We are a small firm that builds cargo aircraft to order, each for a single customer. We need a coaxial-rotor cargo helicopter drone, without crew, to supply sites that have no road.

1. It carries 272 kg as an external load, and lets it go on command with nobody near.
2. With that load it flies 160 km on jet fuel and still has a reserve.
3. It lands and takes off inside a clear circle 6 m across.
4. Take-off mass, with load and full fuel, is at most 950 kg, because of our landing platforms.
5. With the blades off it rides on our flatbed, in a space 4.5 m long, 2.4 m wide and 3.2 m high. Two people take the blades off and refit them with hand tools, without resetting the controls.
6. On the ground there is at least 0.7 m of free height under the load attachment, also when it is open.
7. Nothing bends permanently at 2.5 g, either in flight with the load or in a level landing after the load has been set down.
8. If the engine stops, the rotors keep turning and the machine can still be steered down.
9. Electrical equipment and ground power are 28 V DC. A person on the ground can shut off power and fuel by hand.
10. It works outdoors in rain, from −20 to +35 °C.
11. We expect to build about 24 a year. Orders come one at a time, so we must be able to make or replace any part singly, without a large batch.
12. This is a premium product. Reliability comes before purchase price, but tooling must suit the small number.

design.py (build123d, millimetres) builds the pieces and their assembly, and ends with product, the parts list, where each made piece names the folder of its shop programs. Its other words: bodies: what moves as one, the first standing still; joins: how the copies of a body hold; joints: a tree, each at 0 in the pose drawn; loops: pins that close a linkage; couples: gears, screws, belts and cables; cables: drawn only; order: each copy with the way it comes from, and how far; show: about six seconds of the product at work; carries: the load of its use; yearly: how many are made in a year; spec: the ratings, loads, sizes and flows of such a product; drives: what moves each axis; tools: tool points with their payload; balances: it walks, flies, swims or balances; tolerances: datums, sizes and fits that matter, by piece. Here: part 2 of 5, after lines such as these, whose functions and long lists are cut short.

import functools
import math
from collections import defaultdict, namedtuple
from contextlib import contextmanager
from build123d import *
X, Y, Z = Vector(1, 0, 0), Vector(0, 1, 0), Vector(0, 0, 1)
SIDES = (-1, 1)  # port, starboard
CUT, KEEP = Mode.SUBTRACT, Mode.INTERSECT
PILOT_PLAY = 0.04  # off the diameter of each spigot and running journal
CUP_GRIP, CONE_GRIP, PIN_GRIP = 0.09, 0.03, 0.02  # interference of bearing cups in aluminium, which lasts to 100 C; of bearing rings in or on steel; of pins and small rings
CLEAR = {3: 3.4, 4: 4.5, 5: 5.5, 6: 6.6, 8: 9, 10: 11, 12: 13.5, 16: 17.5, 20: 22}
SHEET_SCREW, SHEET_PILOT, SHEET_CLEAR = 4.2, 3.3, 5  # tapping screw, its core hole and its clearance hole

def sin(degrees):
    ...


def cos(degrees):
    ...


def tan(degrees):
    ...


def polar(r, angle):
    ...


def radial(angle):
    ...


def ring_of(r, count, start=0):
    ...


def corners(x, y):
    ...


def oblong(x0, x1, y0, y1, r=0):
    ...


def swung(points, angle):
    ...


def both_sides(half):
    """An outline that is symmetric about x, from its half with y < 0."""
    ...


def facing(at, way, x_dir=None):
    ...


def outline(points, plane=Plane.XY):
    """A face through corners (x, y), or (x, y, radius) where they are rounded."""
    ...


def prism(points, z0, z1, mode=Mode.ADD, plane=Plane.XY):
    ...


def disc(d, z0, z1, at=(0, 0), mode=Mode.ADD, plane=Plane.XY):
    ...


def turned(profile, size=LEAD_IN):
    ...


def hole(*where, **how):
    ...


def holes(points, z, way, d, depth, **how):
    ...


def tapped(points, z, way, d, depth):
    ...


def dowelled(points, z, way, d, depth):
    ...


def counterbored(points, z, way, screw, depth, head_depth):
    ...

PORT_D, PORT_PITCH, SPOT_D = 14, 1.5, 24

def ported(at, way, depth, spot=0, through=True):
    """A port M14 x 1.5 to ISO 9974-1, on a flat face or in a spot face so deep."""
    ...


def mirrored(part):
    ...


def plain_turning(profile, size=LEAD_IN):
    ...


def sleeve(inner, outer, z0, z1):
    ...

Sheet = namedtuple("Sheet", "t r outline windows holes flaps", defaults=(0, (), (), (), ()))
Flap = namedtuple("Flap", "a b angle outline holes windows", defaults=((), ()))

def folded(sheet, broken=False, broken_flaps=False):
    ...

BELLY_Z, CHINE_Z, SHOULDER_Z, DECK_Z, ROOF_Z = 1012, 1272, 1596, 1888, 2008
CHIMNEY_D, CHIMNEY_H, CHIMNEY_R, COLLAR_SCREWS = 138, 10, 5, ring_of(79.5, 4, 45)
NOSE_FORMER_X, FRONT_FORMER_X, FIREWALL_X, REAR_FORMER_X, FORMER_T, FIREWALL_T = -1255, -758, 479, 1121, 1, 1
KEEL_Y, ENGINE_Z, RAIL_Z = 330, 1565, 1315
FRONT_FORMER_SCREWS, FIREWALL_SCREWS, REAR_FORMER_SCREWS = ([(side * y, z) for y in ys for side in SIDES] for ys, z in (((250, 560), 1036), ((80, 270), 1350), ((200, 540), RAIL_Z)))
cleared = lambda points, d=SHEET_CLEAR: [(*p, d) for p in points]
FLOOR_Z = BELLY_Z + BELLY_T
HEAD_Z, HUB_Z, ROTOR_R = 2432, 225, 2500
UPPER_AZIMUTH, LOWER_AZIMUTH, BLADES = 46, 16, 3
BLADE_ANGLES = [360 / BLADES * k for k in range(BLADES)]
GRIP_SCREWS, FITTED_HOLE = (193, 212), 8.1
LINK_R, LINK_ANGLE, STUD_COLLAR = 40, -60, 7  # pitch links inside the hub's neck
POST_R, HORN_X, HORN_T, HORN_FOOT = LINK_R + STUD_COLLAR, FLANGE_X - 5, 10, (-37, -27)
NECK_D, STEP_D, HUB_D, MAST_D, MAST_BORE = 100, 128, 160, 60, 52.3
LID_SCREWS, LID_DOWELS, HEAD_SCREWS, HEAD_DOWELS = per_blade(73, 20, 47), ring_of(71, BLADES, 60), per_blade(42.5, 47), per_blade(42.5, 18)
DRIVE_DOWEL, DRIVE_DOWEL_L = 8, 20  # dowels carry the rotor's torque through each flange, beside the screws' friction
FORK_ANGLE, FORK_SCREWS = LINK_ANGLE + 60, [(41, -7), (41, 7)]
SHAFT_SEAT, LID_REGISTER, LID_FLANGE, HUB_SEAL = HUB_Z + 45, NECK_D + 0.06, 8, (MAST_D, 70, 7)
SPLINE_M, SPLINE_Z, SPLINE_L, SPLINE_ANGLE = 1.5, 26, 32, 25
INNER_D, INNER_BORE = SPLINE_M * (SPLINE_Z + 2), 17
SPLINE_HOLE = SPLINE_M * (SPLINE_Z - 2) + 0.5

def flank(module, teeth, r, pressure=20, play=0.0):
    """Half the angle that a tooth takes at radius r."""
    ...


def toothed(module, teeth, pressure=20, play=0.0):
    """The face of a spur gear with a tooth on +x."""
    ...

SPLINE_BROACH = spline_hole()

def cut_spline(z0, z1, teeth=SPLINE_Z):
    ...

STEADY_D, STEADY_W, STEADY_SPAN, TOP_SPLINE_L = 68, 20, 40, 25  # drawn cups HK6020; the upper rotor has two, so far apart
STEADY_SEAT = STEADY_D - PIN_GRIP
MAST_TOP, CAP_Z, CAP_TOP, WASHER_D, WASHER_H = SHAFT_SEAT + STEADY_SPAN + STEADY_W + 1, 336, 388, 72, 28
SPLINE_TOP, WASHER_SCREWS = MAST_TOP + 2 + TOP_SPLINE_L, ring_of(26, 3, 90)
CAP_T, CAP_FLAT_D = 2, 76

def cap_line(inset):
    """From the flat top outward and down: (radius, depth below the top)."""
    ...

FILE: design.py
def make_mast_cap():
    outer, inner = cap_line(0), cap_line(CAP_T)
    with BuildPart() as cap:
        with BuildSketch(Plane.XZ):
            with BuildLine():
                for line in (outer, inner):
                    Line(*line[:2])
                    ThreePointArc(*line[1:4])
                    Line(*line[3:])
                Line(outer[0], inner[0])
                Line(outer[-1], inner[-1])
            make_face()
        revolve(axis=Axis.Z)
        holes(WASHER_SCREWS, 0, -Z, CLEAR[5], CAP_T)
    return cap.part


# ---------------------------------------------------------------- Swashplates, actuators and the mast fairing
SWASH_Z, POST_Z, ARM_Z, DRIVE_PIN_Z = 56, 26, -19, 21.5  # the swashplate's centre; its pins count from there
BALL_D, BALL_W, SOCKET_D, SOCKET_W = 78, 30, 86, 16
THIN_BORE, THIN_D, THIN_W = 101.6, 120.65, 12.7  # JU040XP0
THIN_SHOULDER, TURNING_RIM_D, TURNING_RIM_Z = 115, 136, 12
THIN_SEAT, THIN_HOUSING, SOCKET_SEAT = THIN_BORE + PIN_GRIP, THIN_D - PIN_GRIP, SOCKET_D - PIN_GRIP
MAST_SEAT, RACE_TOP = MAST_D + 0.03, SOCKET_W / 2
RACE_Z, RETAINER_T = RACE_TOP - THIN_W, 2
ACTUATOR_R, ARM_END, ARM_ANGLES, GUIDE_ANGLE = 98, 92, (90, 210, 330), 120
INNER_SCREWS, OUTER_SCREWS = ring_of(47, 6, 15), ring_of(64, 6, 30)
STILL_RING = [(80, ARM_Z - 7), (2 * ARM_END + 4, ARM_Z - 7), (2 * ARM_END + 4, ARM_Z + 7), (106, ARM_Z + 7), (106, RACE_Z), (THIN_SEAT, RACE_Z), (THIN_SEAT, RACE_TOP),
              (SOCKET_SEAT, RACE_TOP), (SOCKET_SEAT, -RACE_TOP), (80, -RACE_TOP)]
TURNING_RING = [(THIN_HOUSING, RACE_Z), (TURNING_RIM_D, RACE_Z), (TURNING_RIM_D, TURNING_RIM_Z), (130, TURNING_RIM_Z), (130, POST_Z + 7), (2 * POST_R - 4, POST_Z + 7), (2 * POST_R - 4, 17), (110, 17),
                (110, RACE_TOP + 2), (THIN_SHOULDER, RACE_TOP + 2), (THIN_SHOULDER, RACE_TOP), (THIN_HOUSING, RACE_TOP)]
INNER_RETAINER = Sheet(RETAINER_T, outline=107, holes=[(0, 0, 81)] + [(*p, CLEAR[4]) for p in INNER_SCREWS])
OUTER_RETAINER = Sheet(RETAINER_T, outline=TURNING_RIM_D + 1, holes=[(0, 0, THIN_SHOULDER)] + [(*p, CLEAR[4]) for p in OUTER_SCREWS])


def make_still_ring():
    with BuildPart() as ring:
        turned(STILL_RING)
        with BuildSketch(Plane.XY.offset(ARM_Z - 7)):
            with BuildSketch(mode=Mode.PRIVATE) as star:
                Circle(55)
                with PolarLocations(ARM_END / 2, len(ARM_ANGLES), ARM_ANGLES[0]):
                    Rectangle(ARM_END, 16)
                fillet([v for v in star.vertices() if math.hypot(v.X, v.Y) < 60], 9)
            Circle(ARM_END + 5)
            add(star.sketch, mode=CUT)
        extrude(amount=14, mode=CUT)
        tapped(INNER_SCREWS, RACE_TOP, Z, 4, 8)
        for angle in ARM_ANGLES:
            hole(radial(angle) * ARM_END + Z * ARM_Z, radial(angle), 8, 17, "tap", False)
        hole(radial(GUIDE_ANGLE) * 55 + Z * ARM_Z, radial(GUIDE_ANGLE), 6 - PIN_GRIP, 16, "ream")
    return ring.part


def make_turning_ring():
    posts = [(oblong(POST_R, 70, -8, 8), LINK_ANGLE + blade, POST_Z + 7) for blade in BLADE_ANGLES] + [(oblong(55, 70, -7, 7), FORK_ANGLE, DRIVE_PIN_Z + 6)]
    with BuildPart() as ring:
        turned(TURNING_RING)
        with BuildPart(mode=CUT):
            disc(140, 16, POST_Z + 8)
            for points, angle, top in posts:
                prism(swung(points, angle), 16, top, CUT)
        tapped(OUTER_SCREWS, RACE_Z, -Z, 4, 10)
        for _, angle, _ in posts[:BLADES]:
            hole(radial(angle) * 65 + Z * POST_Z, radial(angle), 6, 65 - POST_R, "tap")
        hole(radial(FORK_ANGLE) * 65 + Z * DRIVE_PIN_Z, radial(FORK_ANGLE), 6 - PIN_GRIP, 10, "ream")
    return ring.part


def make_inner_retainer():
    return folded(INNER_RETAINER)


def make_outer_retainer():
    return folded(OUTER_RETAINER)


ROD_END_H, FOOT_ENGAGED, TOP_ENGAGED, PITCH_ROD_AF, LOCK_NUT_H = 36, 16, 18, 9, 3
PITCH_ROD_L = HUB_Z - SWASH_Z - POST_Z - 2 * ROD_END_H + FOOT_ENGAGED + TOP_ENGAGED


def hexagon(across):
    return ring_of(across / 2 / cos(30), 6)


def make_pitch_rod():
    """A turnbuckle, left-handed at the top. It sets the blade's track: at low pitch its foot and lock nut stand out of the hub's neck."""
    with BuildPart() as rod:
        prism(hexagon(PITCH_ROD_AF), 0, PITCH_ROD_L)
        tapped([(0, 0)], 0, -Z, 6, 22)
        tapped([(0, 0)], PITCH_ROD_L, Z, 6, 22)
    return rod.part


SLOT_W, FORK_R, FORK_T = 9.2, 70, 3
DRIVE_PIN_L, DRIVE_PIN_END = 22, 76.5  # at full tilt its end passes inside the other rotor's actuators
ROLLER_W, ROLLER_GAP = 7, 5  # the roller floats on its pin as the swashplate tilts
GUIDE_ROLLER = [(0, -ROLLER_W / 2), (13, -ROLLER_W / 2), (13, -ROLLER_GAP / 2), (SLOT_W - 0.2, -ROLLER_GAP / 2), (SLOT_W - 0.2, ROLLER_GAP / 2), (13, ROLLER_GAP / 2), (13, ROLLER_W / 2), (0, ROLLER_W / 2)]
DRIVE_FORK = Sheet(FORK_T, 3, oblong(35, FORK_R - 3, -13, 13), holes=[(*p, CLEAR[4]) for p in FORK_SCREWS],
                   flaps=[Flap((FORK_R - 3, -13), (FORK_R - 3, 13), -90, [(0, 0), (26, 0), (26, 37.5, 3), (13 + SLOT_W / 2, 37.5, 0.5), (13 + SLOT_W / 2, 0.5, 4), (13 - SLOT_W / 2, 0.5, 4), (13 - SLOT_W / 2, 37.5, 0.5), (0, 37.5, 3)])])
CARRIER_T, CARRIER_FLAT, GUIDE_SCREWS = 16, 76, (-7, 7)
SLOTTED_GUIDE = Sheet(FORK_T, outline=[(-14, -8, 2), (14, -8, 2), (14, 55, 3), (SLOT_W / 2, 55, 0.5), (SLOT_W / 2, 15, 4), (-SLOT_W / 2, 15, 4), (-SLOT_W / 2, 55, 0.5), (-14, 55, 3)],
                      holes=[(x, 0, CLEAR[5]) for x in GUIDE_SCREWS])
EYE_D, EYE_BORE, EYE_T, ACTUATOR_LINK_L = 22, 16, 5, 30


def make_drive_fork():
    return folded(DRIVE_FORK)


def make_guide_roller():
    with BuildPart() as roller:
        turned(GUIDE_ROLLER, 0.2)
        hole((0, 0, ROLLER_W / 2), Z, 6.1, ROLLER_W)
    return roller.part


def make_slotted_guide():
    return folded(SLOTTED_GUIDE)


def make_actuator_link():
    with BuildPart() as link:
        with BuildSketch():
            SlotCenterToCenter(ACTUATOR_LINK_L, EYE_D)
        extrude(amount=EYE_T)
        holes([(side * ACTUATOR_LINK_L / 2, 0) for side in SIDES], EYE_T, Z, EYE_BORE - PIN_GRIP, EYE_T, kind="ream")
    return link.part


ACTUATOR_ANGLES, ACTUATOR_SCREWS, ACTUATOR_PILOT = range(30, 360, 60), corners(15, 15), 30
CARRIER_SCREW_ANGLES, FAIRING_SCREWS, CARRIER_TAIL_Y = (60, 180, 300), (140, 188), 33
BOARD_L, BOARD_W, BOARD_HOLES, BOARD_X = 76, 64, corners(33, 27), 162


def make_actuator_carrier():
    lobe = [(CARRIER_FLAT - 10, -20), (ACTUATOR_R + 20, -20, 5), (ACTUATOR_R + 20, 20, 5), (CARRIER_FLAT - 10, 20)]
    on_lobe_end = lambda y: ((ACTUATOR_R + 20 - y * sin(30)) / cos(30), -y)
    with BuildPart() as carrier:
        with BuildSketch(Plane.XY.offset(-CARRIER_T / 2)) as plan:
            RegularPolygon(CARRIER_FLAT, 6, major_radius=False, rotation=30)
            for angle in ACTUATOR_ANGLES:
                add(outline(swung(lobe, angle)))
            add(outline(both_sides([(60, -CARRIER_TAIL_Y), on_lobe_end(50), (*on_lobe_end(CARRIER_TAIL_Y), 5.5), (BOARD_X + BOARD_L / 2, -CARRIER_TAIL_Y, 5)])))
            fillet([v for v in plan.vertices() if math.hypot(v.X, v.Y) < 90], 5.5)
        extrude(amount=CARRIER_T)
        hole((0, 0, -CARRIER_T / 2), -Z, MAST_SEAT, CARRIER_T, "bore", sink=MAST_D + 1)
        for angle in ACTUATOR_ANGLES:
            hole((*polar(ACTUATOR_R, angle), CARRIER_T / 2), Z, ACTUATOR_PILOT, CARRIER_T, "bore")
            holes(swung([(ACTUATOR_R + x, y) for x, y in ACTUATOR_SCREWS], angle), CARRIER_T / 2, Z, CLEAR[4], CARRIER_T)
        tapped([(BOARD_X + x, y) for x, y in BOARD_HOLES], CARRIER_T / 2, Z, 3, 8)
        for angle in CARRIER_SCREW_ANGLES:
            hole(radial(angle) * CARRIER_FLAT, radial(angle), FITTED_HOLE, CARRIER_FLAT - MAST_D / 2 + 1)
        for side in SIDES:
            for y in GUIDE_SCREWS:
                hole((*swung([(CARRIER_FLAT, y)], side * GUIDE_ANGLE)[0], 0), radial(side * GUIDE_ANGLE), 5, 10, "tap", False)
            for x in FAIRING_SCREWS:
                hole((x, side * CARRIER_TAIL_Y, 0), Y * side, 4, 10, "tap", False)
    return carrier.part


FAIRING_R, FAIRING_TAIL, FAIRING_TAIL_R, FAIRING_BOTTOM, FAIRING_TOP, FAIRING_T = 132, 262, 15, -111, 119, 2.5
FAIRING_NOSE_SCREWS = (-70, 70)


def fairing_form(inset):
    with BuildPart(mode=Mode.PRIVATE) as form:
        with BuildSketch(Plane.XY.offset(FAIRING_BOTTOM + inset)) as plan:
            with BuildLine():
                r, tail = FAIRING_R - inset, FAIRING_TAIL_R - inset
                shoulder, tip = (-inset * 0.8, r), (FAIRING_TAIL + tail * sin(24), tail * cos(24))
                ThreePointArc(shoulder, (-r, 0), (shoulder[0], -r))
                Line((shoulder[0], -r), (tip[0], -tip[1]))
                ThreePointArc((tip[0], -tip[1]), (FAIRING_TAIL + tail, 0), tip)
                Line(tip, shoulder)
            make_face()
            fillet([v for v in plan.vertices() if v.X < 1], 40 - inset)
        extrude(amount=FAIRING_TOP - FAIRING_BOTTOM - 2 * inset)
        fillet(form.faces().filter_by(Plane.XY).edges(), 7 - inset)
    return form.part


def fairing_half(nose_hole):
    with BuildPart() as half:
        add(fairing_form(0))
        with BuildPart(mode=CUT):
            add(fairing_form(FAIRING_T))
            for x in FAIRING_SCREWS:
                disc(14, CARRIER_TAIL_Y, FAIRING_R, (x, 0), CUT, Plane.XZ)
            for z in FAIRING_NOSE_SCREWS:
                disc(16, 0, 70, (9 - FAIRING_R, z), CUT, Plane.XZ)
        split(bisect_by=Plane.XZ, keep=Keep.TOP)
        disc(NECK_D + 5, FAIRING_BOTTOM, FAIRING_TOP, mode=CUT)
        for x in FAIRING_SCREWS:  # screw pockets
            disc(CLEAR[4], 0, FAIRING_R, (x, 0), CUT, Plane.XZ)
            disc(9, CARRIER_TAIL_Y + 4, FAIRING_R, (x, 0), CUT, Plane.XZ)
        for z in FAIRING_NOSE_SCREWS:
            disc(nose_hole, 0, 14, (9 - FAIRING_R, z), CUT, Plane.XZ)
            if nose_hole > SHEET_SCREW:
                disc(9.5, 3, FAIRING_R, (9 - FAIRING_R, z), CUT, Plane.XZ)
    return half.part


def make_port_fairing():
    return fairing_half(SHEET_CLEAR)


def make_starboard_fairing():
    return mirrored(fairing_half(SHEET_PILOT))


COLLAR_D, COLLAR_RIM_D, COLLAR_RIM_Z, COLLAR_H = 168, 205, 58, 83
COLLAR_BORE = NECK_D + 12  # room for the mast to lean under load
COLLAR_LIP, SLINGER_GAP, SLINGER_D, SLINGER_SCREW_Z = 8, 4, 140, 17  # the ring's skirt hangs outside the lip, with the same room to lean
ROOF_COLLAR = [(150, 0), (COLLAR_D, 0), (COLLAR_D, COLLAR_RIM_Z), (COLLAR_RIM_D - 6, COLLAR_RIM_Z), (COLLAR_RIM_D, COLLAR_RIM_Z + 3), (COLLAR_RIM_D, COLLAR_H - 3), (COLLAR_RIM_D - 6, COLLAR_H),
               (COLLAR_BORE + 8, COLLAR_H), (COLLAR_BORE + 8, COLLAR_H + COLLAR_LIP), (COLLAR_BORE, COLLAR_H + COLLAR_LIP), (COLLAR_BORE, COLLAR_H - 4), (150, COLLAR_H - 4)]
SLINGER_RING = [(NECK_D, 8), (SLINGER_D - 6, 8), (SLINGER_D - 6, 0), (SLINGER_D, 0), (SLINGER_D, 11), (NECK_D + 20, 11), (NECK_D + 20, 23), (NECK_D, 23)]


def make_slinger_ring():
    """Turns with the outer shaft and throws the rain off outside the roof collar's lip"""
    with BuildPart() as ring:
        turned(SLINGER_RING)
        for angle in BLADE_ANGLES:  # set screws
            hole(radial(angle) * (NECK_D / 2 + 10) + Z * SLINGER_SCREW_Z, radial(angle), 8, 11, "tap")
    return ring.part


def make_roof_collar():
    with BuildPart() as collar:
        turned(ROOF_COLLAR)
        tapped(COLLAR_SCREWS, 0, -Z, 4, 10)
    return collar.part


# ---------------------------------------------------------------- Gearbox and mast
# Heights count from the bevel pinion's axis; what hangs below the case is drawn upright and turned over.
# Flat flanges take anaerobic sealant. The top taper bearing and the steady bearings are packed with grease. One jet oils each mesh, and its spray the bearings beside it;
# a fourth feeds the lower bearing in the tower. The teeth are not ground after hardening
GEAR_Z = 1700
TAPER_35, TAPER_45, TAPER_60, TAPER_100 = (35, 62, 18), (45, 75, 20), (60, 95, 23), (100, 140, 25)  # 32007, 32009, 32012, 32920
SHIM = 0.5  # chosen on fitting: one shim of each shaft sets the mesh, another the bearings' preload
cup_seat, cone_seat = lambda size: size[1] - CUP_GRIP, lambda size: size[0] + CONE_GRIP
SEAT_35, SEAT_45, SEAT_60, OUTER_D = (cone_seat(size) for size in (TAPER_35, TAPER_45, TAPER_60, TAPER_100))
BEVEL_M, PINION_TEETH, WHEEL_TEETH, BEVEL_FACE, BEVEL_PLAY = 4, 20, 79, 40, 0.5
SPUR_M, INPUT_TEETH, SPUR_TEETH, SPUR_PLAY = 3, 30, 60, 0.15
SPUR_DROP = SPUR_M * (INPUT_TEETH + SPUR_TEETH) / 2
BEVEL_RATIO, SPUR_RATIO = WHEEL_TEETH / PINION_TEETH, SPUR_TEETH / INPUT_TEETH
CONE = BEVEL_M * math.hypot(PINION_TEETH, WHEEL_TEETH) / 2
TOE = 1 - BEVEL_FACE / CONE


def cone_angle(teeth):
    return math.degrees(math.asin(BEVEL_M * teeth / 2 / CONE))


def on_cone(teeth, share, height):
    """(diameter, z) of the point that lies so high above the pitch cone at the heel, drawn toward the apex by share; the apex is the origin."""
    angle = cone_angle(teeth)
    return 2 * share * (CONE * sin(angle) + height * cos(angle)), share * (CONE * cos(angle) - height * sin(angle))


def gap_flank(teeth):
    """One side of a tooth gap at the heel, (across, height): three points of the flank, tip first, and the middle of the round root."""
    virtual = teeth / cos(cone_angle(teeth))
    pitch_r = BEVEL_M * virtual / 2
    start = max(pitch_r * cos(20) + 0.05, pitch_r - 1.1 * BEVEL_M)
    points = [polar(r, 180 / virtual - flank(BEVEL_M, virtual, r, play=BEVEL_PLAY / 2)) for r in (pitch_r + 1.2 * BEVEL_M, pitch_r + 0.1 * BEVEL_M, start)]
    points = [(y, x - pitch_r) for x, y in points]
    lean = Edge.make_three_point_arc(*points).tangent_at(1)
    rho = points[2][0] / -lean.Y
    return points + [(0, points[2][1] - lean.X * rho - rho)]


def cut_bevel_teeth(teeth):
    tip, middle, foot, root = gap_flank(teeth)
    sections = []
    for share in (TOE - 0.02, 1.02):
        def at(p, side=1):
            d, z = on_cone(teeth, share, p[1])
            return Vector(d / 2, side * p[0] * share, z)
        sections.append(Wire([Edge.make_three_point_arc(at(tip), at(middle), at(foot)), Edge.make_three_point_arc(at(foot), at(root), at(foot, -1)),
                              Edge.make_three_point_arc(at(foot, -1), at(middle, -1), at(tip, -1)), Edge.make_line(at(tip, -1), at(tip))]))
    gap = Solid.make_loft(sections, ruled=True)
    add([gap.rotate(Axis.Z, 360 * k / teeth) for k in range(teeth)], mode=CUT)


WHEEL_BACK, WHEEL_WEB, WHEEL_SEAT, WHEEL_REGISTER = 56, 47, 54, OUTER_D + PILOT_PLAY
SHAFT_SCREWS, SHAFT_DOWELS = ring_of(42, 12, 15), ring_of(42, 6)
WHEEL_TOE, WHEEL_HEEL = on_cone(WHEEL_TEETH, TOE, BEVEL_M), on_cone(WHEEL_TEETH, 1, BEVEL_M)
BEVEL_WHEEL = [(66, WHEEL_WEB), (200, WHEEL_WEB), on_cone(WHEEL_TEETH, TOE, -7), WHEEL_TOE, WHEEL_HEEL, on_cone(WHEEL_TEETH, 1, -7), (300, WHEEL_BACK), (WHEEL_REGISTER, WHEEL_BACK), (WHEEL_REGISTER, WHEEL_SEAT), (66, WHEEL_SEAT)]


def make_bevel_wheel():
    with BuildPart() as wheel:
        turned(BEVEL_WHEEL, 0.3)
        holes(SHAFT_SCREWS, WHEEL_WEB, -Z, CLEAR[8], WHEEL_SEAT - WHEEL_WEB)
        holes(SHAFT_DOWELS, WHEEL_WEB, -Z, DRIVE_DOWEL + 0.03, WHEEL_SEAT - WHEEL_WEB, kind="ream")
        cut_bevel_teeth(WHEEL_TEETH)
    return wheel.part


# Along the pinion, from the mast: the case's pad, the bearings, the spur teeth, the joint of the transfer case
PAD_X, FRONT_BEARING_X, SPUR_X, SPUR_END, SPLIT_X, TRANSFER_END = 185, 176, 208, 256, 240, 296
SPUR_HUB_X, PINION_END = FRONT_BEARING_X + TAPER_45[2], SPUR_END + TAPER_35[2] - 0.5
PINION_TOE = on_cone(PINION_TEETH, TOE, -6)
BEVEL_PINION = [(0, PINION_TOE[1]), PINION_TOE, on_cone(PINION_TEETH, TOE, BEVEL_M), on_cone(PINION_TEETH, 1, BEVEL_M), on_cone(PINION_TEETH, 1, -7), (54, 168), (54, FRONT_BEARING_X),
                (SEAT_45, FRONT_BEARING_X), (SEAT_45, SPUR_HUB_X - 0.5), (34.5, SPUR_HUB_X - 0.5), (34.5, SPUR_X + 2), (INNER_D, SPUR_X + 2), (INNER_D, SPUR_END - 0.5), (SEAT_35, SPUR_END - 0.5), (SEAT_35, PINION_END), (0, PINION_END)]


def make_bevel_pinion():
    with BuildPart() as pinion:
        turned(BEVEL_PINION, 0.3)
        tapped([(0, 0)], PINION_END, Z, 12, 24)
        cut_bevel_teeth(PINION_TEETH)
        cut_spline(SPUR_X + 2, SPUR_END - 0.5)
    return pinion.part


SPUR_D, INPUT_D = SPUR_M * (SPUR_TEETH + 2), SPUR_M * (INPUT_TEETH + 2)
SPUR_HUB_D, SPUR_RIM_D, SPUR_RECESS = 56, 152, 18
SPUR_WHEEL = [(SPLINE_HOLE, SPUR_HUB_X), (SPUR_HUB_D, SPUR_HUB_X), (SPUR_HUB_D, SPUR_X), (SPUR_D, SPUR_X), (SPUR_D, SPUR_END - 1), (48, SPUR_END - 1), (48, SPUR_END), (SPLINE_HOLE, SPUR_END)]


def cut_spur_teeth(teeth):
    gaps = Face(Wire.make_circle(SPUR_M * teeth)).cut(toothed(SPUR_M, teeth, play=SPUR_PLAY)).faces()[0]
    extrude(Pos(0, 0, SPUR_X) * gaps, SPUR_END - 1 - SPUR_X, dir=Z, mode=CUT)


def make_spur_wheel():
    with BuildPart() as wheel:
        turned(SPUR_WHEEL)
        with BuildSketch(Plane.XY.offset(SPUR_X), Plane.XY.offset(SPUR_END - 1 - SPUR_RECESS)):
            Circle(SPUR_RIM_D / 2)
            Circle(SPUR_HUB_D / 2, mode=CUT)
        extrude(amount=SPUR_RECESS, mode=CUT)
        holes(ring_of(56, 8), SPUR_END - 1 - SPUR_RECESS, Z, 34, SPUR_END - 1 - SPUR_X - 2 * SPUR_RECESS, kind="flat")
        cut_spur_teeth(SPUR_TEETH)
        prism(SPLINE_BROACH, SPUR_HUB_X, SPUR_END, CUT)
    return wheel.part


INPUT_BEARING_X, FREEWHEEL_X, FREEWHEEL_W = SPUR_X - 1 - TAPER_35[2], TRANSFER_END + 3, 40
INPUT_SPLINE_Z, INPUT_SPLINE_X, INPUT_END = 20, FREEWHEEL_X + 15, FREEWHEEL_X + FREEWHEEL_W - 2  # the freewheel floats on a greased spline
INPUT_SPLINE_D, INPUT_RELIEF_D = SPLINE_M * (INPUT_SPLINE_Z + 2), 26
INPUT_PINION = [(0, INPUT_BEARING_X), (SEAT_35, INPUT_BEARING_X), (SEAT_35, SPUR_X - 1), (46, SPUR_X - 1), (46, SPUR_X), (INPUT_D, SPUR_X), (INPUT_D, SPUR_END - 1), (46, SPUR_END - 1), (46, SPUR_END),
                (SEAT_35, SPUR_END), (SEAT_35, TRANSFER_END - 2), (INPUT_RELIEF_D, FREEWHEEL_X), (INPUT_RELIEF_D, INPUT_SPLINE_X - 3), (INPUT_SPLINE_D, INPUT_SPLINE_X), (INPUT_SPLINE_D, INPUT_END), (0, INPUT_END)]


def make_input_pinion():
    with BuildPart() as pinion:
        turned(INPUT_PINION)
        cut_spur_teeth(INPUT_TEETH)
        cut_spline(INPUT_SPLINE_X - 3, INPUT_END, INPUT_SPLINE_Z)
    return pinion.part


END_WASHER = sleeve(CLEAR[12], 44, 0, 5)


def make_end_washer():
    return plain_turning(END_WASHER)


CASE_D, CASE_BORE, CASE_H, DECK_H, MAST_FOOT, QUILL_D = 348, 326, 66, 10, 30, 96
MOUTH_L, MOUTH_ANGLE = 2, 20  # lead-in for the covers' O-rings, ISO 3601-2
COVER_SCREWS, GEARBOX_FEET, FOOT_Z, FOOT_T = ring_of(168.5, 12, 15), corners(150, 150), -44, 18
PAD_SCREWS, MAST_SCREWS, MAST_FLAT = corners(52, 46), (-20, 20), 42
SPOKE_ANGLES, GALLERY_D, GLAND_D, PICKUP_Z, CASE_SPOT = (60, 180, 300), 16, 20, 41, 1
# A jet in each flank of the pad wets the pinion's teeth where they run toward a wheel
JET_AIM, JET_ANGLE, JET_REACH, JET_Z = 132, 76, 106, 14
MESH_JETS = [(Vector(JET_AIM, 0, -side * JET_Z) + radial(side * JET_ANGLE) * JET_REACH, radial(side * JET_ANGLE)) for side in SIDES]
PINION_PAD = both_sides([(x, -(JET_REACH + (JET_AIM - x) * cos(JET_ANGLE)) / sin(JET_ANGLE), r) for x, r in ((100, 0), (PAD_X, 3))])


def make_gear_case():
    with BuildPart() as case:
        with BuildSketch(Plane.XY.offset(-CASE_H)) as plan:
            Circle(CASE_D / 2)
            add(outline(PINION_PAD))
            fillet([v for v in plan.vertices() if v.X < PAD_X - 10], 12)
        extrude(amount=2 * CASE_H)
        with BuildSketch(Plane.XY.offset(FOOT_Z)) as feet:
            Circle(CASE_D / 2)
            add(outline(PINION_PAD))
            with PolarLocations(math.hypot(*GEARBOX_FEET[0]) - 30, 4, 45):
                SlotCenterToCenter(60, 44)
            fillet([v for v in feet.vertices() if math.hypot(v.X, v.Y) < CASE_D / 2 + 5 and min(abs(v.X), abs(v.Y)) > 50], 12)
        extrude(amount=FOOT_T)
        with BuildSketch(Plane.XY.offset(-CASE_H)) as windows:
            Circle(CASE_BORE / 2)
            Circle(62, mode=CUT)
            with PolarLocations(100, len(SPOKE_ANGLES), SPOKE_ANGLES[0]):
                Rectangle(200, 56, mode=CUT)
            fillet([v for v in windows.vertices()], 12)
        extrude(amount=2 * CASE_H, mode=CUT)
        for side in SIDES:
            with BuildPart(mode=CUT):
                disc(CASE_BORE, *sorted((side * DECK_H, side * CASE_H)))
                with BuildSketch(Plane.XY.offset(-MAST_FOOT)):
                    Circle(MAST_FLAT + 3)
                    with Locations((MAST_FLAT + 10, 0)):
                        Rectangle(20, 60, mode=CUT)
                extrude(amount=2 * MAST_FOOT, mode=CUT)
            with Locations(facing(Z * side * (CASE_H - MOUTH_L / 2), Z * side, X)):
                Cone(CASE_BORE / 2, CASE_BORE / 2 + MOUTH_L * tan(MOUTH_ANGLE), MOUTH_L, mode=CUT)
            tapped(COVER_SCREWS, side * CASE_H, Z * side, 6, 13)
        hole((0, 0, MAST_FOOT), Z, MAST_SEAT, 2 * MAST_FOOT, "bore", sink=MAST_D + 1)
        holes(GEARBOX_FEET, FOOT_Z + FOOT_T, Z, CLEAR[12], FOOT_T)
        hole((PAD_X, 0, 0), X, QUILL_D, 31, "bore", sink=QUILL_D + 1)
        for y, z in PAD_SCREWS:
            hole((PAD_X, y, z), X, 8, 17, "tap", False)
        for z in MAST_SCREWS:
            hole((MAST_FLAT, 0, z), X, FITTED_HOLE, MAST_FLAT - MAST_D / 2 + 1)
        hole((-CASE_D / 2, 0, 0), -X, 30, CASE_SPOT, "flat", False)  # the loom's gland, and its way to the mast
        hole((CASE_SPOT - CASE_D / 2, 0, 0), -X, GLAND_D, 9, "tap", False, fine=PORT_PITCH)
        hole((CASE_SPOT - CASE_D / 2, 0, 0), -X, GALLERY_D, (CASE_D - MAST_D) / 2 + 1)
        for side in SIDES:  # speed pickups, one for each wheel
            ported((0, CASE_D / 2, side * PICKUP_Z), Y, (CASE_D - CASE_BORE) / 2, CASE_SPOT)
        for at, way in MESH_JETS:
            ported(at, way, 14, through=False)
            hole(at, way, 8, 42)
    return case.part


COVER_TOP, TOWER_PILOT, TOWER_FLANGE_D, TOWER_SCREWS, O_RING = CASE_H + 10, 156, 200, ring_of(88, 8, 22.5), 2
FLANGE_TOP, O_RING_Z, O_RING_GROOVE = COVER_TOP + 10, CASE_H - 4.4, CASE_BORE - 3.1
COVER_PORT = (0, 130)  # the breather above, a drain below
GEAR_COVER = [(TOWER_PILOT, CASE_H), (306, CASE_H), (314, CASE_H - 7), (CASE_BORE - PILOT_PLAY, CASE_H - 7), (CASE_BORE - PILOT_PLAY, O_RING_Z - 1.3), (O_RING_GROOVE, O_RING_Z - 1.3),
              (O_RING_GROOVE, O_RING_Z + 1.35), (CASE_BORE - PILOT_PLAY, O_RING_Z + 1.35), (CASE_BORE - PILOT_PLAY, CASE_H), (CASE_D, CASE_H), (CASE_D, COVER_TOP), (TOWER_PILOT, COVER_TOP)]


def make_gear_cover():
    with BuildPart() as cover:
        turned(GEAR_COVER, 0.3)
        holes(COVER_SCREWS, COVER_TOP, Z, CLEAR[6], COVER_TOP - CASE_H)
        holes(TOWER_SCREWS, COVER_TOP, Z, 8, COVER_TOP - CASE_H, kind="tap")
        ported((*COVER_PORT, COVER_TOP), Z, COVER_TOP - CASE_H)
    return cover.part


TOWER_TOP, SEAL_W, TOP_BEARING_Z, CUP_SHARE = 295, 12, 254, 0.8  # a taper bearing's cup takes this share of its width
SHAFT_COLLAR_D, TOWER_BORE, TOWER_SEAT, LOW_BEARING_Z = 110, 130, TAPER_100[1] - CONE_GRIP, WHEEL_BACK + SHIM

TOWER_FLANGE_TOP, TOWER_BAND_D, TOWER_WALL, TOWER_JET_Z, TOWER_SPOT = COVER_TOP + 6, 150, 3, 98, 1.5
MAST_TOWER = [(TOWER_SEAT, WHEEL_BACK + 5), (TOWER_PILOT - PILOT_PLAY, WHEEL_BACK + 5), (TOWER_PILOT - PILOT_PLAY, COVER_TOP), (TOWER_FLANGE_D, COVER_TOP), (TOWER_FLANGE_D, TOWER_FLANGE_TOP),
              (TOWER_BAND_D, TOWER_FLANGE_TOP), (TOWER_BAND_D, 112), (TOWER_BORE + 2 * TOWER_WALL, 118), (TOWER_BORE + 2 * TOWER_WALL, TOP_BEARING_Z - 10), (147, TOP_BEARING_Z - 5), (147, TOWER_TOP),
              (TOWER_SEAT, TOWER_TOP), (TOWER_SEAT, TOP_BEARING_Z), (TOWER_BORE, TOP_BEARING_Z), (TOWER_BORE, LOW_BEARING_Z + TAPER_100[2]), (TOWER_SEAT, LOW_BEARING_Z + TAPER_100[2])]


def make_mast_tower():
    """Of steel, so that the large cups stay tight and keep their preload when the gearbox is warm."""
    with BuildPart() as tower:
        turned(MAST_TOWER)
        holes(TOWER_SCREWS, TOWER_FLANGE_TOP, Z, CLEAR[8], TOWER_FLANGE_TOP - COVER_TOP)
        ported((-TOWER_BAND_D / 2, 0, TOWER_JET_Z), -X, (TOWER_BAND_D - TOWER_BORE) / 2, TOWER_SPOT)
    return tower.part


OUTER_TOP, OUTER_BORE, SHAFT_COLLAR_Z = HEAD_Z - SHAFT_SEAT - GEAR_Z, 66, TOP_BEARING_Z + TAPER_100[2] + SHIM
LOWER_SEAT_END, UPPER_SEAT_START, WAIST_END = 88, TOP_BEARING_Z - 4, ROOF_Z + COLLAR_H - GEAR_Z - 10
OUTER_SHAFT = [(OUTER_BORE, WHEEL_SEAT), (OUTER_D, WHEEL_SEAT), (OUTER_D, LOWER_SEAT_END), (78, LOWER_SEAT_END), (78, UPPER_SEAT_START), (OUTER_D, UPPER_SEAT_START), (OUTER_D, SHAFT_COLLAR_Z), (SHAFT_COLLAR_D, SHAFT_COLLAR_Z),
               (SHAFT_COLLAR_D, TOWER_TOP + 3), (80, TOWER_TOP + 8), (80, WAIST_END - 5), (NECK_D - PILOT_PLAY, WAIST_END), (NECK_D - PILOT_PLAY, OUTER_TOP),
               (STEADY_SEAT, OUTER_TOP), (STEADY_SEAT, OUTER_TOP - STEADY_W), (OUTER_BORE, OUTER_TOP - STEADY_W)]


def make_outer_shaft():
    with BuildPart() as shaft:
        turned(OUTER_SHAFT)
        tapped(SHAFT_SCREWS, WHEEL_SEAT, -Z, 8, 17)
        dowelled(SHAFT_DOWELS, WHEEL_SEAT, -Z, DRIVE_DOWEL, 14)
        tapped(swung(HEAD_SCREWS, LOWER_AZIMUTH), OUTER_TOP, Z, 10, 20)
        dowelled(swung(HEAD_DOWELS, LOWER_AZIMUTH), OUTER_TOP, Z, DRIVE_DOWEL, 14)
    return shaft.part


THRUST_Z = COVER_TOP + 1
THRUST_END = THRUST_Z + 2 * TAPER_60[2] + 6
SUMP_SCREWS, THRUST_D, THRUST_SEAT = ring_of(55, 6), 122, cup_seat(TAPER_60)
WHEEL_CARRIER = [(INNER_D + 4, WHEEL_SEAT), (OUTER_D, WHEEL_SEAT), (OUTER_D, THRUST_Z - 2), (72, THRUST_Z - 2), (72, THRUST_Z - SHIM), (SEAT_60, THRUST_Z - SHIM), (SEAT_60, THRUST_END), (SPLINE_HOLE, THRUST_END),
                 (SPLINE_HOLE, THRUST_END - SPLINE_L), (INNER_D + 4, THRUST_END - SPLINE_L)]
THRUST_HOUSING = [(THRUST_SEAT, COVER_TOP), (140, COVER_TOP), (146, CASE_H + 2), (TOWER_PILOT - PILOT_PLAY, CASE_H + 2), (TOWER_PILOT - PILOT_PLAY, COVER_TOP), (TOWER_FLANGE_D, COVER_TOP), (TOWER_FLANGE_D, FLANGE_TOP),
                  (THRUST_D, FLANGE_TOP), (THRUST_D, THRUST_END + 2), (THRUST_SEAT, THRUST_END + 2), (THRUST_SEAT, THRUST_END - SHIM - TAPER_60[2]), (86, THRUST_END - SHIM - TAPER_60[2]),
                  (86, THRUST_Z + TAPER_60[2]), (THRUST_SEAT, THRUST_Z + TAPER_60[2])]
SUMP_Z, SUMP_END = THRUST_END + 2, THRUST_END + 46
SUMP = [(0, SUMP_END - 10), (88, SUMP_END - 10), (88, SUMP_Z - 3), (THRUST_SEAT - PILOT_PLAY, SUMP_Z - 3), (THRUST_SEAT - PILOT_PLAY, SUMP_Z), (THRUST_D, SUMP_Z), (THRUST_D, SUMP_Z + 7), (98, SUMP_Z + 7), (98, SUMP_END), (0, SUMP_END)]
SUMP_PORTS = [(0, -20), (0, 20)]


def make_wheel_carrier():
    with BuildPart() as carrier:
        turned(WHEEL_CARRIER)
        holes(SHAFT_SCREWS, WHEEL_SEAT, -Z, 8, THRUST_Z - 2 - WHEEL_SEAT, kind="tap")
        dowelled(SHAFT_DOWELS, WHEEL_SEAT, -Z, DRIVE_DOWEL, 14)
        tapped(WASHER_SCREWS, THRUST_END, Z, 5, 13)
        prism(SPLINE_BROACH, THRUST_END - SPLINE_L, THRUST_END, CUT)
    return carrier.part


def make_thrust_housing():
    with BuildPart() as housing:
        turned(THRUST_HOUSING)
        holes(TOWER_SCREWS, FLANGE_TOP, Z, CLEAR[8], FLANGE_TOP - COVER_TOP)
        tapped(SUMP_SCREWS, SUMP_Z, Z, 5, 12)
    return housing.part


def make_sump():
    with BuildPart() as sump:
        turned(SUMP)
        holes(SUMP_SCREWS, SUMP_Z + 7, Z, CLEAR[5], 7)
        for at in SUMP_PORTS:  # chip detector and oil outlet
            ported((*at, SUMP_END), Z, 10)
    return sump.part


CARRIER_Z = HEAD_Z - GEAR_Z
MAST_END, INNER_END, LOOM_HOLE_D, LOOM_HOLE_Z = CARRIER_Z + MAST_TOP, CARRIER_Z + SPLINE_TOP, 16, CARRIER_Z + 12
MAST_JOURNAL = MAST_D - 0.01  # the middle of h6, for the needles


def make_fixed_mast():
    """Its screws work as shear pins in fitted holes; the short threads in its wall only keep them in."""
    with BuildPart() as mast:
        disc(MAST_JOURNAL, -MAST_FOOT, MAST_END)
        disc(MAST_BORE, -MAST_FOOT, MAST_END, mode=CUT)
        for angle, z in [(0, z) for z in MAST_SCREWS] + [(angle, CARRIER_Z) for angle in CARRIER_SCREW_ANGLES]:
            hole(radial(angle) * MAST_D / 2 + Z * z, radial(angle), 8, 5, "tap")
        hole((-MAST_D / 2, 0, 0), -X, GALLERY_D, 6)
        hole((MAST_D / 2, 0, LOOM_HOLE_Z), X, LOOM_HOLE_D, 6)
    return mast.part


GUARD_D, GUARD_WALL, GUARD_TOP, GUARD_RING_H = 45, 0.5, LOOM_HOLE_Z + 20, 5
GUARD_RING = sleeve(GUARD_D + 0.1, MAST_BORE - 0.1, 0, GUARD_RING_H)


def make_loom_guard():
    """Keeps the wires in the fixed mast off the inner shaft."""
    with BuildPart() as guard:
        disc(GUARD_D, -MAST_FOOT, GUARD_TOP)
        disc(GUARD_D - 2 * GUARD_WALL, -MAST_FOOT, GUARD_TOP, mode=CUT)
    return guard.part


def make_guard_ring():
    return plain_turning(GUARD_RING)


def make_inner_shaft():
    with BuildPart() as shaft:
        disc(INNER_D, -THRUST_END, INNER_END)
        disc(INNER_BORE, -THRUST_END, INNER_END, mode=CUT)
        cut_spline(-THRUST_END, INNER_END)
        tapped([(0, 0)], -THRUST_END, -Z, 20, 37)
        tapped([(0, 0)], INNER_END, Z, 20, 37)
    return shaft.part


# The transfer case is drawn along z, with the input pinion toward -y
INPUT_AT, CUP_SHOULDER = (0, -SPUR_DROP), 53
TRANSFER_SCREWS = [polar(104, a) for a in (-10, 40, 90, 140, 190)] + [(x, y - SPUR_DROP) for x, y in (polar(59, a) for a in (-10, 190, 270))] + [(side * 81, -81) for side in SIDES]
TRANSFER_DOWELS = [polar(104, 15), polar(104, 165)]
# An oil jet in the flat flank aims at the mesh, and a drain lies low in the floor: each a point on the outside, and its normal
FLANK_ANGLE = -math.degrees(math.asin(45 / SPUR_DROP))
SPUR_JET, SPUR_DRAIN = (Vector(*INPUT_AT, SPLIT_X - 11) + radial(FLANK_ANGLE) * 66 + radial(FLANK_ANGLE + 90) * 42, radial(FLANK_ANGLE)), (Vector(0, -SPUR_DROP - 43, PAD_X), -Z)


def spur_outline(z, large, small):
    lean = math.degrees(math.asin((large - small) / SPUR_DROP))
    a, b = polar(large, -lean), Vector(polar(small, -lean)) + Vector(INPUT_AT)
    return Pos(0, 0, z) * Face(Wire([Edge.make_three_point_arc(a, (0, large), (-a[0], a[1])), Edge.make_line((-a[0], a[1]), (-b.X, b.Y)),
                                     Edge.make_three_point_arc((-b.X, b.Y), (0, -SPUR_DROP - small), b), Edge.make_line(b, a)]))


def make_transfer_case():
    floor = SPUR_X - 3
    with BuildPart() as case:
        extrude(spur_outline(PAD_X, 111, 66), SPLIT_X - PAD_X, dir=Z)
        disc(QUILL_D - PILOT_PLAY, FRONT_BEARING_X - 6, PAD_X)
        extrude(spur_outline(floor, 97, 52), SPLIT_X - floor, dir=Z, mode=CUT)
        disc(66, FRONT_BEARING_X - 6, floor, mode=CUT)
        hole((0, 0, floor), Z, cup_seat(TAPER_45), floor - FRONT_BEARING_X + SHIM, "bore", False, TAPER_45[1] + 1)
        hole((*INPUT_AT, floor), Z, cup_seat(TAPER_35), floor - INPUT_BEARING_X, "bore", False, TAPER_35[1] + 1)
        hole((*INPUT_AT, INPUT_BEARING_X), Z, CUP_SHOULDER, 1.5, "flat", False)
        counterbored(PAD_SCREWS, floor, Z, 8, floor - PAD_X, 8)
        tapped(TRANSFER_SCREWS, SPLIT_X, Z, 6, 15)
        dowelled(TRANSFER_DOWELS, SPLIT_X, Z, 6, 12)
        ported(*SPUR_JET, 15)
        ported(*SPUR_DRAIN, floor - PAD_X)
    return case.part


TRANSFER_ROOF, INPUT_SEAL = SPUR_END + 9, (35, 52, 7)
CAGE_ROOM = 4  # the cage of a 32007 stands out behind its cup


def make_transfer_cover():
    floor, seat = SPUR_END + 2, SPUR_END + TAPER_35[2] + SHIM
    with BuildPart() as cover:
        extrude(spur_outline(SPLIT_X, 111, 66), TRANSFER_ROOF - SPLIT_X, dir=Z)
        extrude(spur_outline(SPLIT_X, 97, 52), floor - SPLIT_X, dir=Z, mode=CUT)
        for at in ((0, 0), INPUT_AT):
            disc(78, floor, TRANSFER_END, at)
            hole((*at, floor), -Z, cup_seat(TAPER_35), seat - floor, "bore", False, TAPER_35[1] + 1)
        hole((0, 0, seat), -Z, CUP_SHOULDER, TRANSFER_END - 5 - seat, "flat", False)
        hole((*INPUT_AT, seat), -Z, CUP_SHOULDER, CAGE_ROOM, "flat", False)
        hole((*INPUT_AT, seat + CAGE_ROOM), -Z, 46, TRANSFER_END - seat - CAGE_ROOM, "flat")
        hole((*INPUT_AT, TRANSFER_END), Z, INPUT_SEAL[1], INPUT_SEAL[2], "bore", False, INPUT_SEAL[1] + 1)
        holes(TRANSFER_SCREWS, SPLIT_X, -Z, CLEAR[6], TRANSFER_ROOF - SPLIT_X)
        holes(TRANSFER_DOWELS, SPLIT_X, -Z, 6.02, 12, kind="ream", through=False)
    return cover.part


COUPLING_D, COUPLING_W, COUPLING_BORE, SHAFT_L, SHAFT_FLANGE, FRONT_FLANGE = 104, 22, 50, 74, 8, 12
COUPLING_SCREWS, DRIVE_SHAFT_SCREWS, SPIGOT_D, SPIGOT_L = ring_of(41, 3), ring_of(41, 3, 60), COUPLING_BORE - PILOT_PLAY, 3
SHAFT_X = FREEWHEEL_X + FREEWHEEL_W + COUPLING_W
ENGINE_X = SHAFT_X + SHAFT_L + COUPLING_W
DRIVE_SHAFT = [(40, -SPIGOT_L), (SPIGOT_D, -SPIGOT_L), (SPIGOT_D, 0), (100, 0), (100, FRONT_FLANGE), (48, FRONT_FLANGE), (48, SHAFT_L - SHAFT_FLANGE), (100, SHAFT_L - SHAFT_FLANGE), (100, SHAFT_L),
               (SPIGOT_D, SHAFT_L), (SPIGOT_D, SHAFT_L + SPIGOT_L), (40, SHAFT_L + SPIGOT_L)]


def make_drive_shaft():
    with BuildPart() as shaft:
        turned(DRIVE_SHAFT)
        holes(COUPLING_SCREWS, 0, -Z, 8, FRONT_FLANGE, kind="tap")
        holes(DRIVE_SHAFT_SCREWS, 0, -Z, 14, FRONT_FLANGE)  # the rear screws and their key pass here
        holes(DRIVE_SHAFT_SCREWS, SHAFT_L, Z, FITTED_HOLE, SHAFT_FLANGE)
    return shaft.part


# ---------------------------------------------------------------- Frame of square steel tube
GEAR_X, GEAR_HALF = 145, 882
ARCH_XS = (GEAR_X - GEAR_HALF, GEAR_X + GEAR_HALF)
BEAM, TUBE, STRUT, ARCH_BEAM, ARCH_BEAM_H = (40, 2), (30, 1.5), (25, 1.5), (40, 2.5), 60  # side, wall; the arch beams are deeper, for a landing at 3 g
POST, TIE_Z = (30, 2), 1550  # a tie and a brace close each side truss between the pylon's posts
PYLON_X, PAD_H, ARCH_BEAM_Y, NOSE_RAIL_Y, NOSE_END, TRAY_Z = GEARBOX_FEET[2][0], 42, 655, 150, -1460, 1230
KEEL_TOP, BEAM_TOP = FLOOR_Z + TUBE[0], FLOOR_Z + ARCH_BEAM_H
TANK_Z, PYLON_TOP = KEEL_TOP + BEAM[0], GEAR_Z + FOOT_Z - PAD_H
POST_TOP, RAIL_TOP, RAIL_UNDER, RAIL_END = PYLON_TOP - BEAM[0], RAIL_Z + TUBE[0] / 2, RAIL_Z - TUBE[0] / 2, REAR_FORMER_X - STRUT[0]
ENGINE_BEAM_XS, ENGINE_FOOT_Y, CRUSH_D, BOOM_PLATE_Y, BOOM_PLATE_T = (500, 1000), 190, 20, 500, 6
KEEL_SCREWS, ARCH_BEAM_SCREWS, STRAP_XS, TRAY_SCREWS = (-620, -280, 60, 190, 245, 560, 880), (-520, -170, 170, 520), (-400, 0), (-1150, -980, -810)
LOOM_Y, LOOM_W, LOOM_H, LOOM_SCREWS = 400, 68, 11, (-42, 42)
# section, start, end, the normals of the two sawn ends, the way across, holes (point, outward normal, diameter, depth, kind), and its depth if it isn't square; each is one of its kind, to starboard
Member = namedtuple("Member", "section a b ends across bores deep", defaults=(None, None, (), 0))
pilots = lambda points, way: [(p, way, SHEET_PILOT, 3) for p in points]
taps = lambda points, way: [(p, way, 4, 3, "tap") for p in points]


def cross_member(section, x, z, half, bores=(), deep=0):
    return Member(section, (x, -half, z), (x, half, z), (Y, Y), X, bores, deep)


MEMBERS = {
    "Arch beam": cross_member(ARCH_BEAM, ARCH_XS[0], FLOOR_Z + ARCH_BEAM_H / 2, ARCH_BEAM_Y,
                              taps([(ARCH_XS[0], y, FLOOR_Z) for y in ARCH_BEAM_SCREWS], -Z) + taps([(ARCH_XS[0] - 20, *p) for p in FRONT_FORMER_SCREWS], -X), ARCH_BEAM_H),
    "Keel": Member(TUBE, (ARCH_XS[0] + 20, KEEL_Y, FLOOR_Z + 15), (ARCH_XS[1] - 20, KEEL_Y, FLOOR_Z + 15), (X, X), Y,
                   pilots([(x, KEEL_Y, FLOOR_Z) for x in KEEL_SCREWS], -Z) + pilots([(x, KEEL_Y, KEEL_TOP) for x in STRAP_XS], Z)),
    "Floor beam": cross_member(BEAM, PYLON_X, KEEL_TOP + 20, 645, pilots([(PYLON_X, side * LOOM_Y + y, TANK_Z) for side in SIDES for y in LOOM_SCREWS], Z)),
    "Tank beam": cross_member(BEAM, -560, KEEL_TOP + 20, KEEL_Y + 15),
    "Hook beam": Member(BEAM, (20 - PYLON_X, 0, KEEL_TOP + 20), (PYLON_X - 20, 0, KEEL_TOP + 20), (X, X), Y),
    "Tank stop": Member(STRUT, (PYLON_X - 7.5, 230, TANK_Z), (PYLON_X - 7.5, 230, TANK_Z + 90), (Z, Z), X),
    "Pylon post": Member(POST, (PYLON_X, KEEL_Y, TANK_Z), (PYLON_X, KEEL_Y, POST_TOP), (Z, Z), X),
    "Pylon tie": Member(STRUT, (15 - PYLON_X, KEEL_Y, TIE_Z), (PYLON_X - 15, KEEL_Y, TIE_Z), (X, X), Y),
    "Pylon brace": Member(STRUT, (15 - PYLON_X, KEEL_Y, TIE_Z - 45), (PYLON_X - 15, KEEL_Y, TANK_Z + 30), (X, X), Y),
    "Pylon beam": cross_member((40, 3), PYLON_X, POST_TOP + 20, KEEL_Y + 20),
    "Outrigger": Member(STRUT, (PYLON_X, 615, TANK_Z), (PYLON_X, KEEL_Y + 15, 1480), (Z, Y), X),
    "Front diagonal": Member(STRUT, (-685, KEEL_Y, KEEL_TOP), (-PYLON_X - 15, KEEL_Y, 1540), (Z, X), Y),
    "Engine rail": Member(TUBE, (PYLON_X + 15, KEEL_Y, RAIL_Z), (RAIL_END, KEEL_Y, RAIL_Z), (X, X), Y),
    "Upper diagonal": Member(STRUT, (PYLON_X + 15, KEEL_Y, 1540), (445, KEEL_Y, RAIL_TOP), (X, Z), Y),
    "Lower diagonal": Member(STRUT, (215, KEEL_Y, KEEL_TOP), (440, KEEL_Y, RAIL_UNDER), (Z, Z), Y),
    "Rear diagonal": Member(STRUT, (520, KEEL_Y, RAIL_UNDER), (945, KEEL_Y, KEEL_TOP), (Z, Z), Y),
    "Rear post": Member(TUBE, (ARCH_XS[1], KEEL_Y, BEAM_TOP), (ARCH_XS[1], KEEL_Y, RAIL_UNDER), (Z, Z), X),
    "Engine beam": cross_member(BEAM, ENGINE_BEAM_XS[0], RAIL_TOP + 20, KEEL_Y + 15, pilots([(ENGINE_BEAM_XS[0] - 20, *p) for p in FIREWALL_SCREWS], -X)
                                + [((ENGINE_BEAM_XS[0], side * ENGINE_FOOT_Y, RAIL_TOP + 40), Z, CRUSH_D, BEAM[0]) for side in SIDES]),
    "Former beam": cross_member(STRUT, RAIL_END + STRUT[0] / 2, RAIL_Z, 570, pilots([(REAR_FORMER_X, *p) for p in REAR_FORMER_SCREWS], X)),
    "Boom tie": cross_member(STRUT, 1232, 1172, BOOM_PLATE_Y - BOOM_PLATE_T),
    "Nose post": Member(TUBE, (ARCH_XS[0], NOSE_RAIL_Y, BEAM_TOP), (ARCH_XS[0], NOSE_RAIL_Y, TRAY_Z - 30), (Z, Z), X),
    "Nose rail": Member(TUBE, (NOSE_END, NOSE_RAIL_Y, TRAY_Z - 15), (ARCH_XS[0] + 15, NOSE_RAIL_Y, TRAY_Z - 15), (X, X), Y, pilots([(x, NOSE_RAIL_Y, TRAY_Z) for x in TRAY_SCREWS], Z)),
    "Nose strut": Member(STRUT, (ARCH_XS[0] - 15, NOSE_RAIL_Y, 1095), (-920, NOSE_RAIL_Y, TRAY_Z - 30), (X, Z), Y),
}


def member_plane(member):
    way = (Vector(member.b) - Vector(member.a)).normalized()
    return Plane(member.a, x_dir=member.across.cross(way), z_dir=way)


def mitres(member):
    plane = member_plane(member)
    return [math.degrees(math.atan(-n.dot(plane.x_dir) / n.dot(plane.z_dir))) for n in member.ends]


def sawn_box(w, h, wall, length, start=0, finish=0):
    """Box section along z, with its ends mitred."""
    prism(oblong(-w / 2, w / 2, -h / 2, h / 2, wall), -2 * w, length + 2 * w)
    prism(oblong(wall - w / 2, w / 2 - wall, wall - h / 2, h / 2 - wall), -2 * w, length + 2 * w, CUT)
    split(bisect_by=Plane((0, 0, 0), z_dir=(-sin(start), 0, cos(start))), keep=Keep.TOP)
    split(bisect_by=Plane((0, 0, length), z_dir=(-sin(finish), 0, cos(finish))), keep=Keep.BOTTOM)


def make_member(name):
    member = MEMBERS[name]
    plane, (size, wall) = member_plane(member), member.section
    with BuildPart() as tube:
        sawn_box(member.deep or size, size, wall, math.dist(member.a, member.b), *mitres(member))
        for at, way, *sizes in member.bores:
            hole(plane.to_local_coords(Vector(at)), plane.to_local_coords(plane.origin + way), *sizes)
    return tube.part


PAD_D = 34


def make_gearbox_pad():
    with BuildPart() as pad:
        disc(PAD_D, 0, PAD_H)
        hole((0, 0, PAD_H), Z, 12, PAD_H, "tap")
    return pad.part


def make_crush_tube():
    """Takes an engine bolt and its preload across the hollow beam."""
    with BuildPart() as tube:
        disc(CRUSH_D, 0, BEAM[0])
        hole((0, 0, BEAM[0]), Z, 10, BEAM[0], "tap")
    return tube.part


CLAMP_Y, CLAMP_SCREWS, LUG_X, LUG_Y, ARCH_PAD_T = 663, (-48, 48), 125, 664, 8
ARCH_PAD = Sheet(ARCH_PAD_T, outline=[(-64, 636, 6), (-20.2, 636), (-20.2, ARCH_BEAM_Y), (20.2, ARCH_BEAM_Y), (20.2, 636), (148, 636, 6), (148, 680, 6), (-64, 680, 6)], holes=cleared([(LUG_X, LUG_Y)] + [(x, CLAMP_Y) for x in CLAMP_SCREWS], CLEAR[10]))
HOOK_PIN_Z, HOOK_LUG_T = 995, 4
HOOK_LUG = Sheet(HOOK_LUG_T, outline=[(-22, HOOK_PIN_Z - 22, 14), (22, HOOK_PIN_Z - 22, 14), (45, TANK_Z - 6), (-45, TANK_Z - 6)], holes=[(0, HOOK_PIN_Z, 12.3)])
BOOM_BOLTS, STANDOFF_AF, STANDOFF_HOLE = [(1175, 1120), (1175, 1200), (1290, 1143), (1290, 1223)], 22, 26
BOOM_PLATE = Sheet(BOOM_PLATE_T, outline=[(1009, BEAM_TOP), (1045, BEAM_TOP), (1312, 1118, 12), (1312, 1246, 12), (1119, 1270), (1119, RAIL_Z - 12.5), (1085, RAIL_Z - 12.5), (1009, 1110)],
                   windows=[[(1052, 1102, 8), (1140, 1117, 8), (1140, 1215, 8), (1098, 1228, 8)]])


def make_arch_pad():
    return folded(ARCH_PAD)


def make_hook_lug():
    return folded(HOOK_LUG)


def make_boom_plate():
    with BuildPart() as plate:
        add(folded(BOOM_PLATE))
        holes(BOOM_BOLTS, BOOM_PLATE_T, Z, 10, BOOM_PLATE_T, kind="tap")
    return plate.part


# ---------------------------------------------------------------- Bought equipment, belly, tray and fuel cell
# what it is, length, width, height, grams, its form, what carries it, where its copies stand, and how many keyed sockets and hose ports it has
Unit = namedtuple("Unit", "bought l w h grams form host spots ports", defaults=(1,))
UNITS = {
    "Battery": Unit("aircraft battery 24 V 20 Ah, sealed lead-acid, with terminal fuse 400 A", 200, 250, 180, 18000, "box", "tray", [(-1352, 0)], 2),
    "Flight computer": Unit("flight and mission computer with three inertial units, magnetometer array, dual-antenna satellite receiver and actuator controller, 28 V 30 W", 130, 110, 60, 1100, "finned", "tray", [(-1090, 0)], 7),
    "Power unit": Unit("power unit 28 V 150 A with main contactor, fuses, generator and ground power switching, and monitors", 140, 120, 70, 1600, "finned", "tray", [(-938, 0)], 10),
    "Data link radio": Unit("data link radio 28 V 15 W", 100, 60, 35, 300, "finned", "tray", [(-1090, -230), (-1090, 230)], 2),
    "Health unit": Unit("health unit with speed, pressure, temperature and level inputs and ten relays, 28 V", 110, 90, 40, 550, "box", "tray", [(-938, -225)], 17),
    "Air data unit": Unit("air data unit with static and dynamic pressure sensors and pitot heater output, 28 V", 70, 50, 30, 120, "box", "tray", [(-938, 230)], 2),
    "Satellite antenna": Unit("satellite navigation antenna, active", 64, 64, 24, 110, "dome", "tray", [(-815, -230), (-815, 230)]),
    "Fuel pump": Unit("fuel pump 28 V 60 W with filter and check valve, self-priming, 200 l/h", 110, 50, 54, 650, "barrel", "floor", [(300, -50), (300, 50)], 3),
    "Fuel valve": Unit("fuel shut-off valve 28 V 12 W, normally closed, two inlets", 70, 50, 60, 350, "can", "floor", [(420, 0)], 4),
    "Oil pump": Unit("gear oil pump 28 V 120 W with relief valve, 8 l/min at 3 bar", 130, 70, 74, 1500, "barrel", "floor", [(-290, -490)], 3),
    "Scavenge pump": Unit("oil scavenge pump 28 V 120 W, three sections of 8 l/min", 190, 70, 74, 2000, "barrel", "floor", [(-290, -600)], 5),
    "Oil filter": Unit("oil filter with head, 10 micron", 76, 76, 130, 600, "can", "floor", [(-340, 560)], 2),
    "Oil cooler": Unit("oil cooler with fan 28 V 80 W", 200, 200, 90, 2400, "fan", "floor", [(-580, 535)], 3),
    "Oil manifold": Unit("oil manifold with four outlets, pressure sensor and temperature sensor", 110, 40, 36, 350, "box", "floor", [(-232, 560)], 6),
    "Oil tank": Unit("oil tank 3.5 l, vented, with sight glass and dip tube, filled", 200, 160, 120, 3200, "box", "floor", [(-520, -550)], 2),
    "Radio altimeter": Unit("radio altimeter with two antennas, 28 V", 120, 70, 24, 350, "box", "under", [(-450, 0)]),
    "Link antenna": Unit("blade antenna, omnidirectional", 70, 26, 100, 90, "blade", "under", [(-280, -150), (-280, 150)]),
    "Pitot tube": Unit("pitot-static tube on a mast, heated 28 V 40 W", 70, 26, 60, 160, "probe", "under", [(-560, 0)]),
    "Stop button": Unit("emergency stop station, latching mushroom button, two NC contacts, IP65", 68, 68, 46, 180, "button", "under", [(330, -430)]),
    "Service panel": Unit("ground power socket 28 V and dry-break refuelling coupling", 110, 60, 34, 450, "sockets", "under", [(330, -200)], 2),
}
UNIT_THREAD, LEAD_HOLE_D = 9, 16


def unit_screws(unit):
    return [(side * (unit.l / 2 - 8), 0) for side in SIDES] if unit.grams < 1000 else corners(unit.l / 2 - 8, unit.w / 2 - 8)


def unit_ports(unit):
    """The mouths of its sockets; under the belly, where its leads come out of its base."""
    if unit.host == "under":
        return [((2 * k + 1 - unit.ports) * 27, 0, 0) for k in range(unit.ports)]
    if unit.form in ("dome", "fan"):
        return [(x, y, unit.h + 8) for x, y in corners(0.39 * unit.l, 0.39 * unit.w)[:unit.ports]]
    rows = math.ceil(unit.ports / 7)
    columns, pitch = math.ceil(unit.ports / rows), 40 if unit.form == "barrel" or unit.l > 150 else 14
    return [((k % columns - (columns - 1) / 2) * pitch, (k // columns - (rows - 1) / 2) * 30, unit.h + 8) for k in range(unit.ports)]


def unit_holes(host):
    screws = [(x + u, y + v, CLEAR[5]) for unit in UNITS.values() if unit.host in host for x, y in unit.spots for u, v in unit_screws(unit)]
    leads = [(x + u, y, LEAD_HOLE_D) for unit in UNITS.values() if unit.host in host and unit.host == "under" for x, y in unit.spots for u, _, _ in unit_ports(unit)]
    return screws + leads + [(*unit.spots[0], 170) for unit in UNITS.values() if unit.host in host and unit.form == "fan"]


def make_unit(name):
    _, l, w, h, _, form, host, *_ = unit = UNITS[name]
    with BuildPart() as part:
        prism(oblong(-l / 2, l / 2, -w / 2, w / 2, 5), 0, {"finned": h - 8, "box": h, "fan": h, "button": h, "sockets": h - 14}.get(form, 12))
        if form == "finned":
            for y in range(6 - w // 2, w // 2 - 4, 12):
                prism(oblong(6 - l / 2, l / 2 - 6, y, y + 3), h - 8, h)
        elif form in ("dome", "can"):
            disc(w - 6, 12, h)
            fillet(part.edges().sort_by(Axis.Z)[-1], 9)
        elif form == "barrel":
            disc(w - 2, -l / 2, l / 2, (0, h - w / 2 + 1), plane=Plane.YZ)
        elif form == "fan":
            disc(170, h - 35, h, mode=CUT)
            disc(60, h - 35, h - 4)
        elif form in ("blade", "probe"):
            prism([(-24, 12), (24, 12), (26, h, 4), (0, h, 4)], -4, 4, plane=Plane.XZ)
            if form == "probe":
                disc(10, -110, 20, (0, h - 3), plane=Plane.YZ)
        elif form == "button":
            disc(24, h, h + 14)
            disc(40, h + 14, h + 28)
        elif form == "sockets":
            for side in SIDES:
                disc(38, h - 14, h, (side * 27, 0))
        for x, y, z in unit_ports(unit) * (host != "under"):
            disc(12, 12, z, (x, y))
        for at in unit_screws(unit):
            disc(5, 0, UNIT_THREAD + 2, at, CUT)
    return part.part


BELLY_SEAM, BELLY_PLANE, TRAY_T, TRAY_BOARD_X = 216, Plane.XY.offset(BELLY_Z), 2, -815
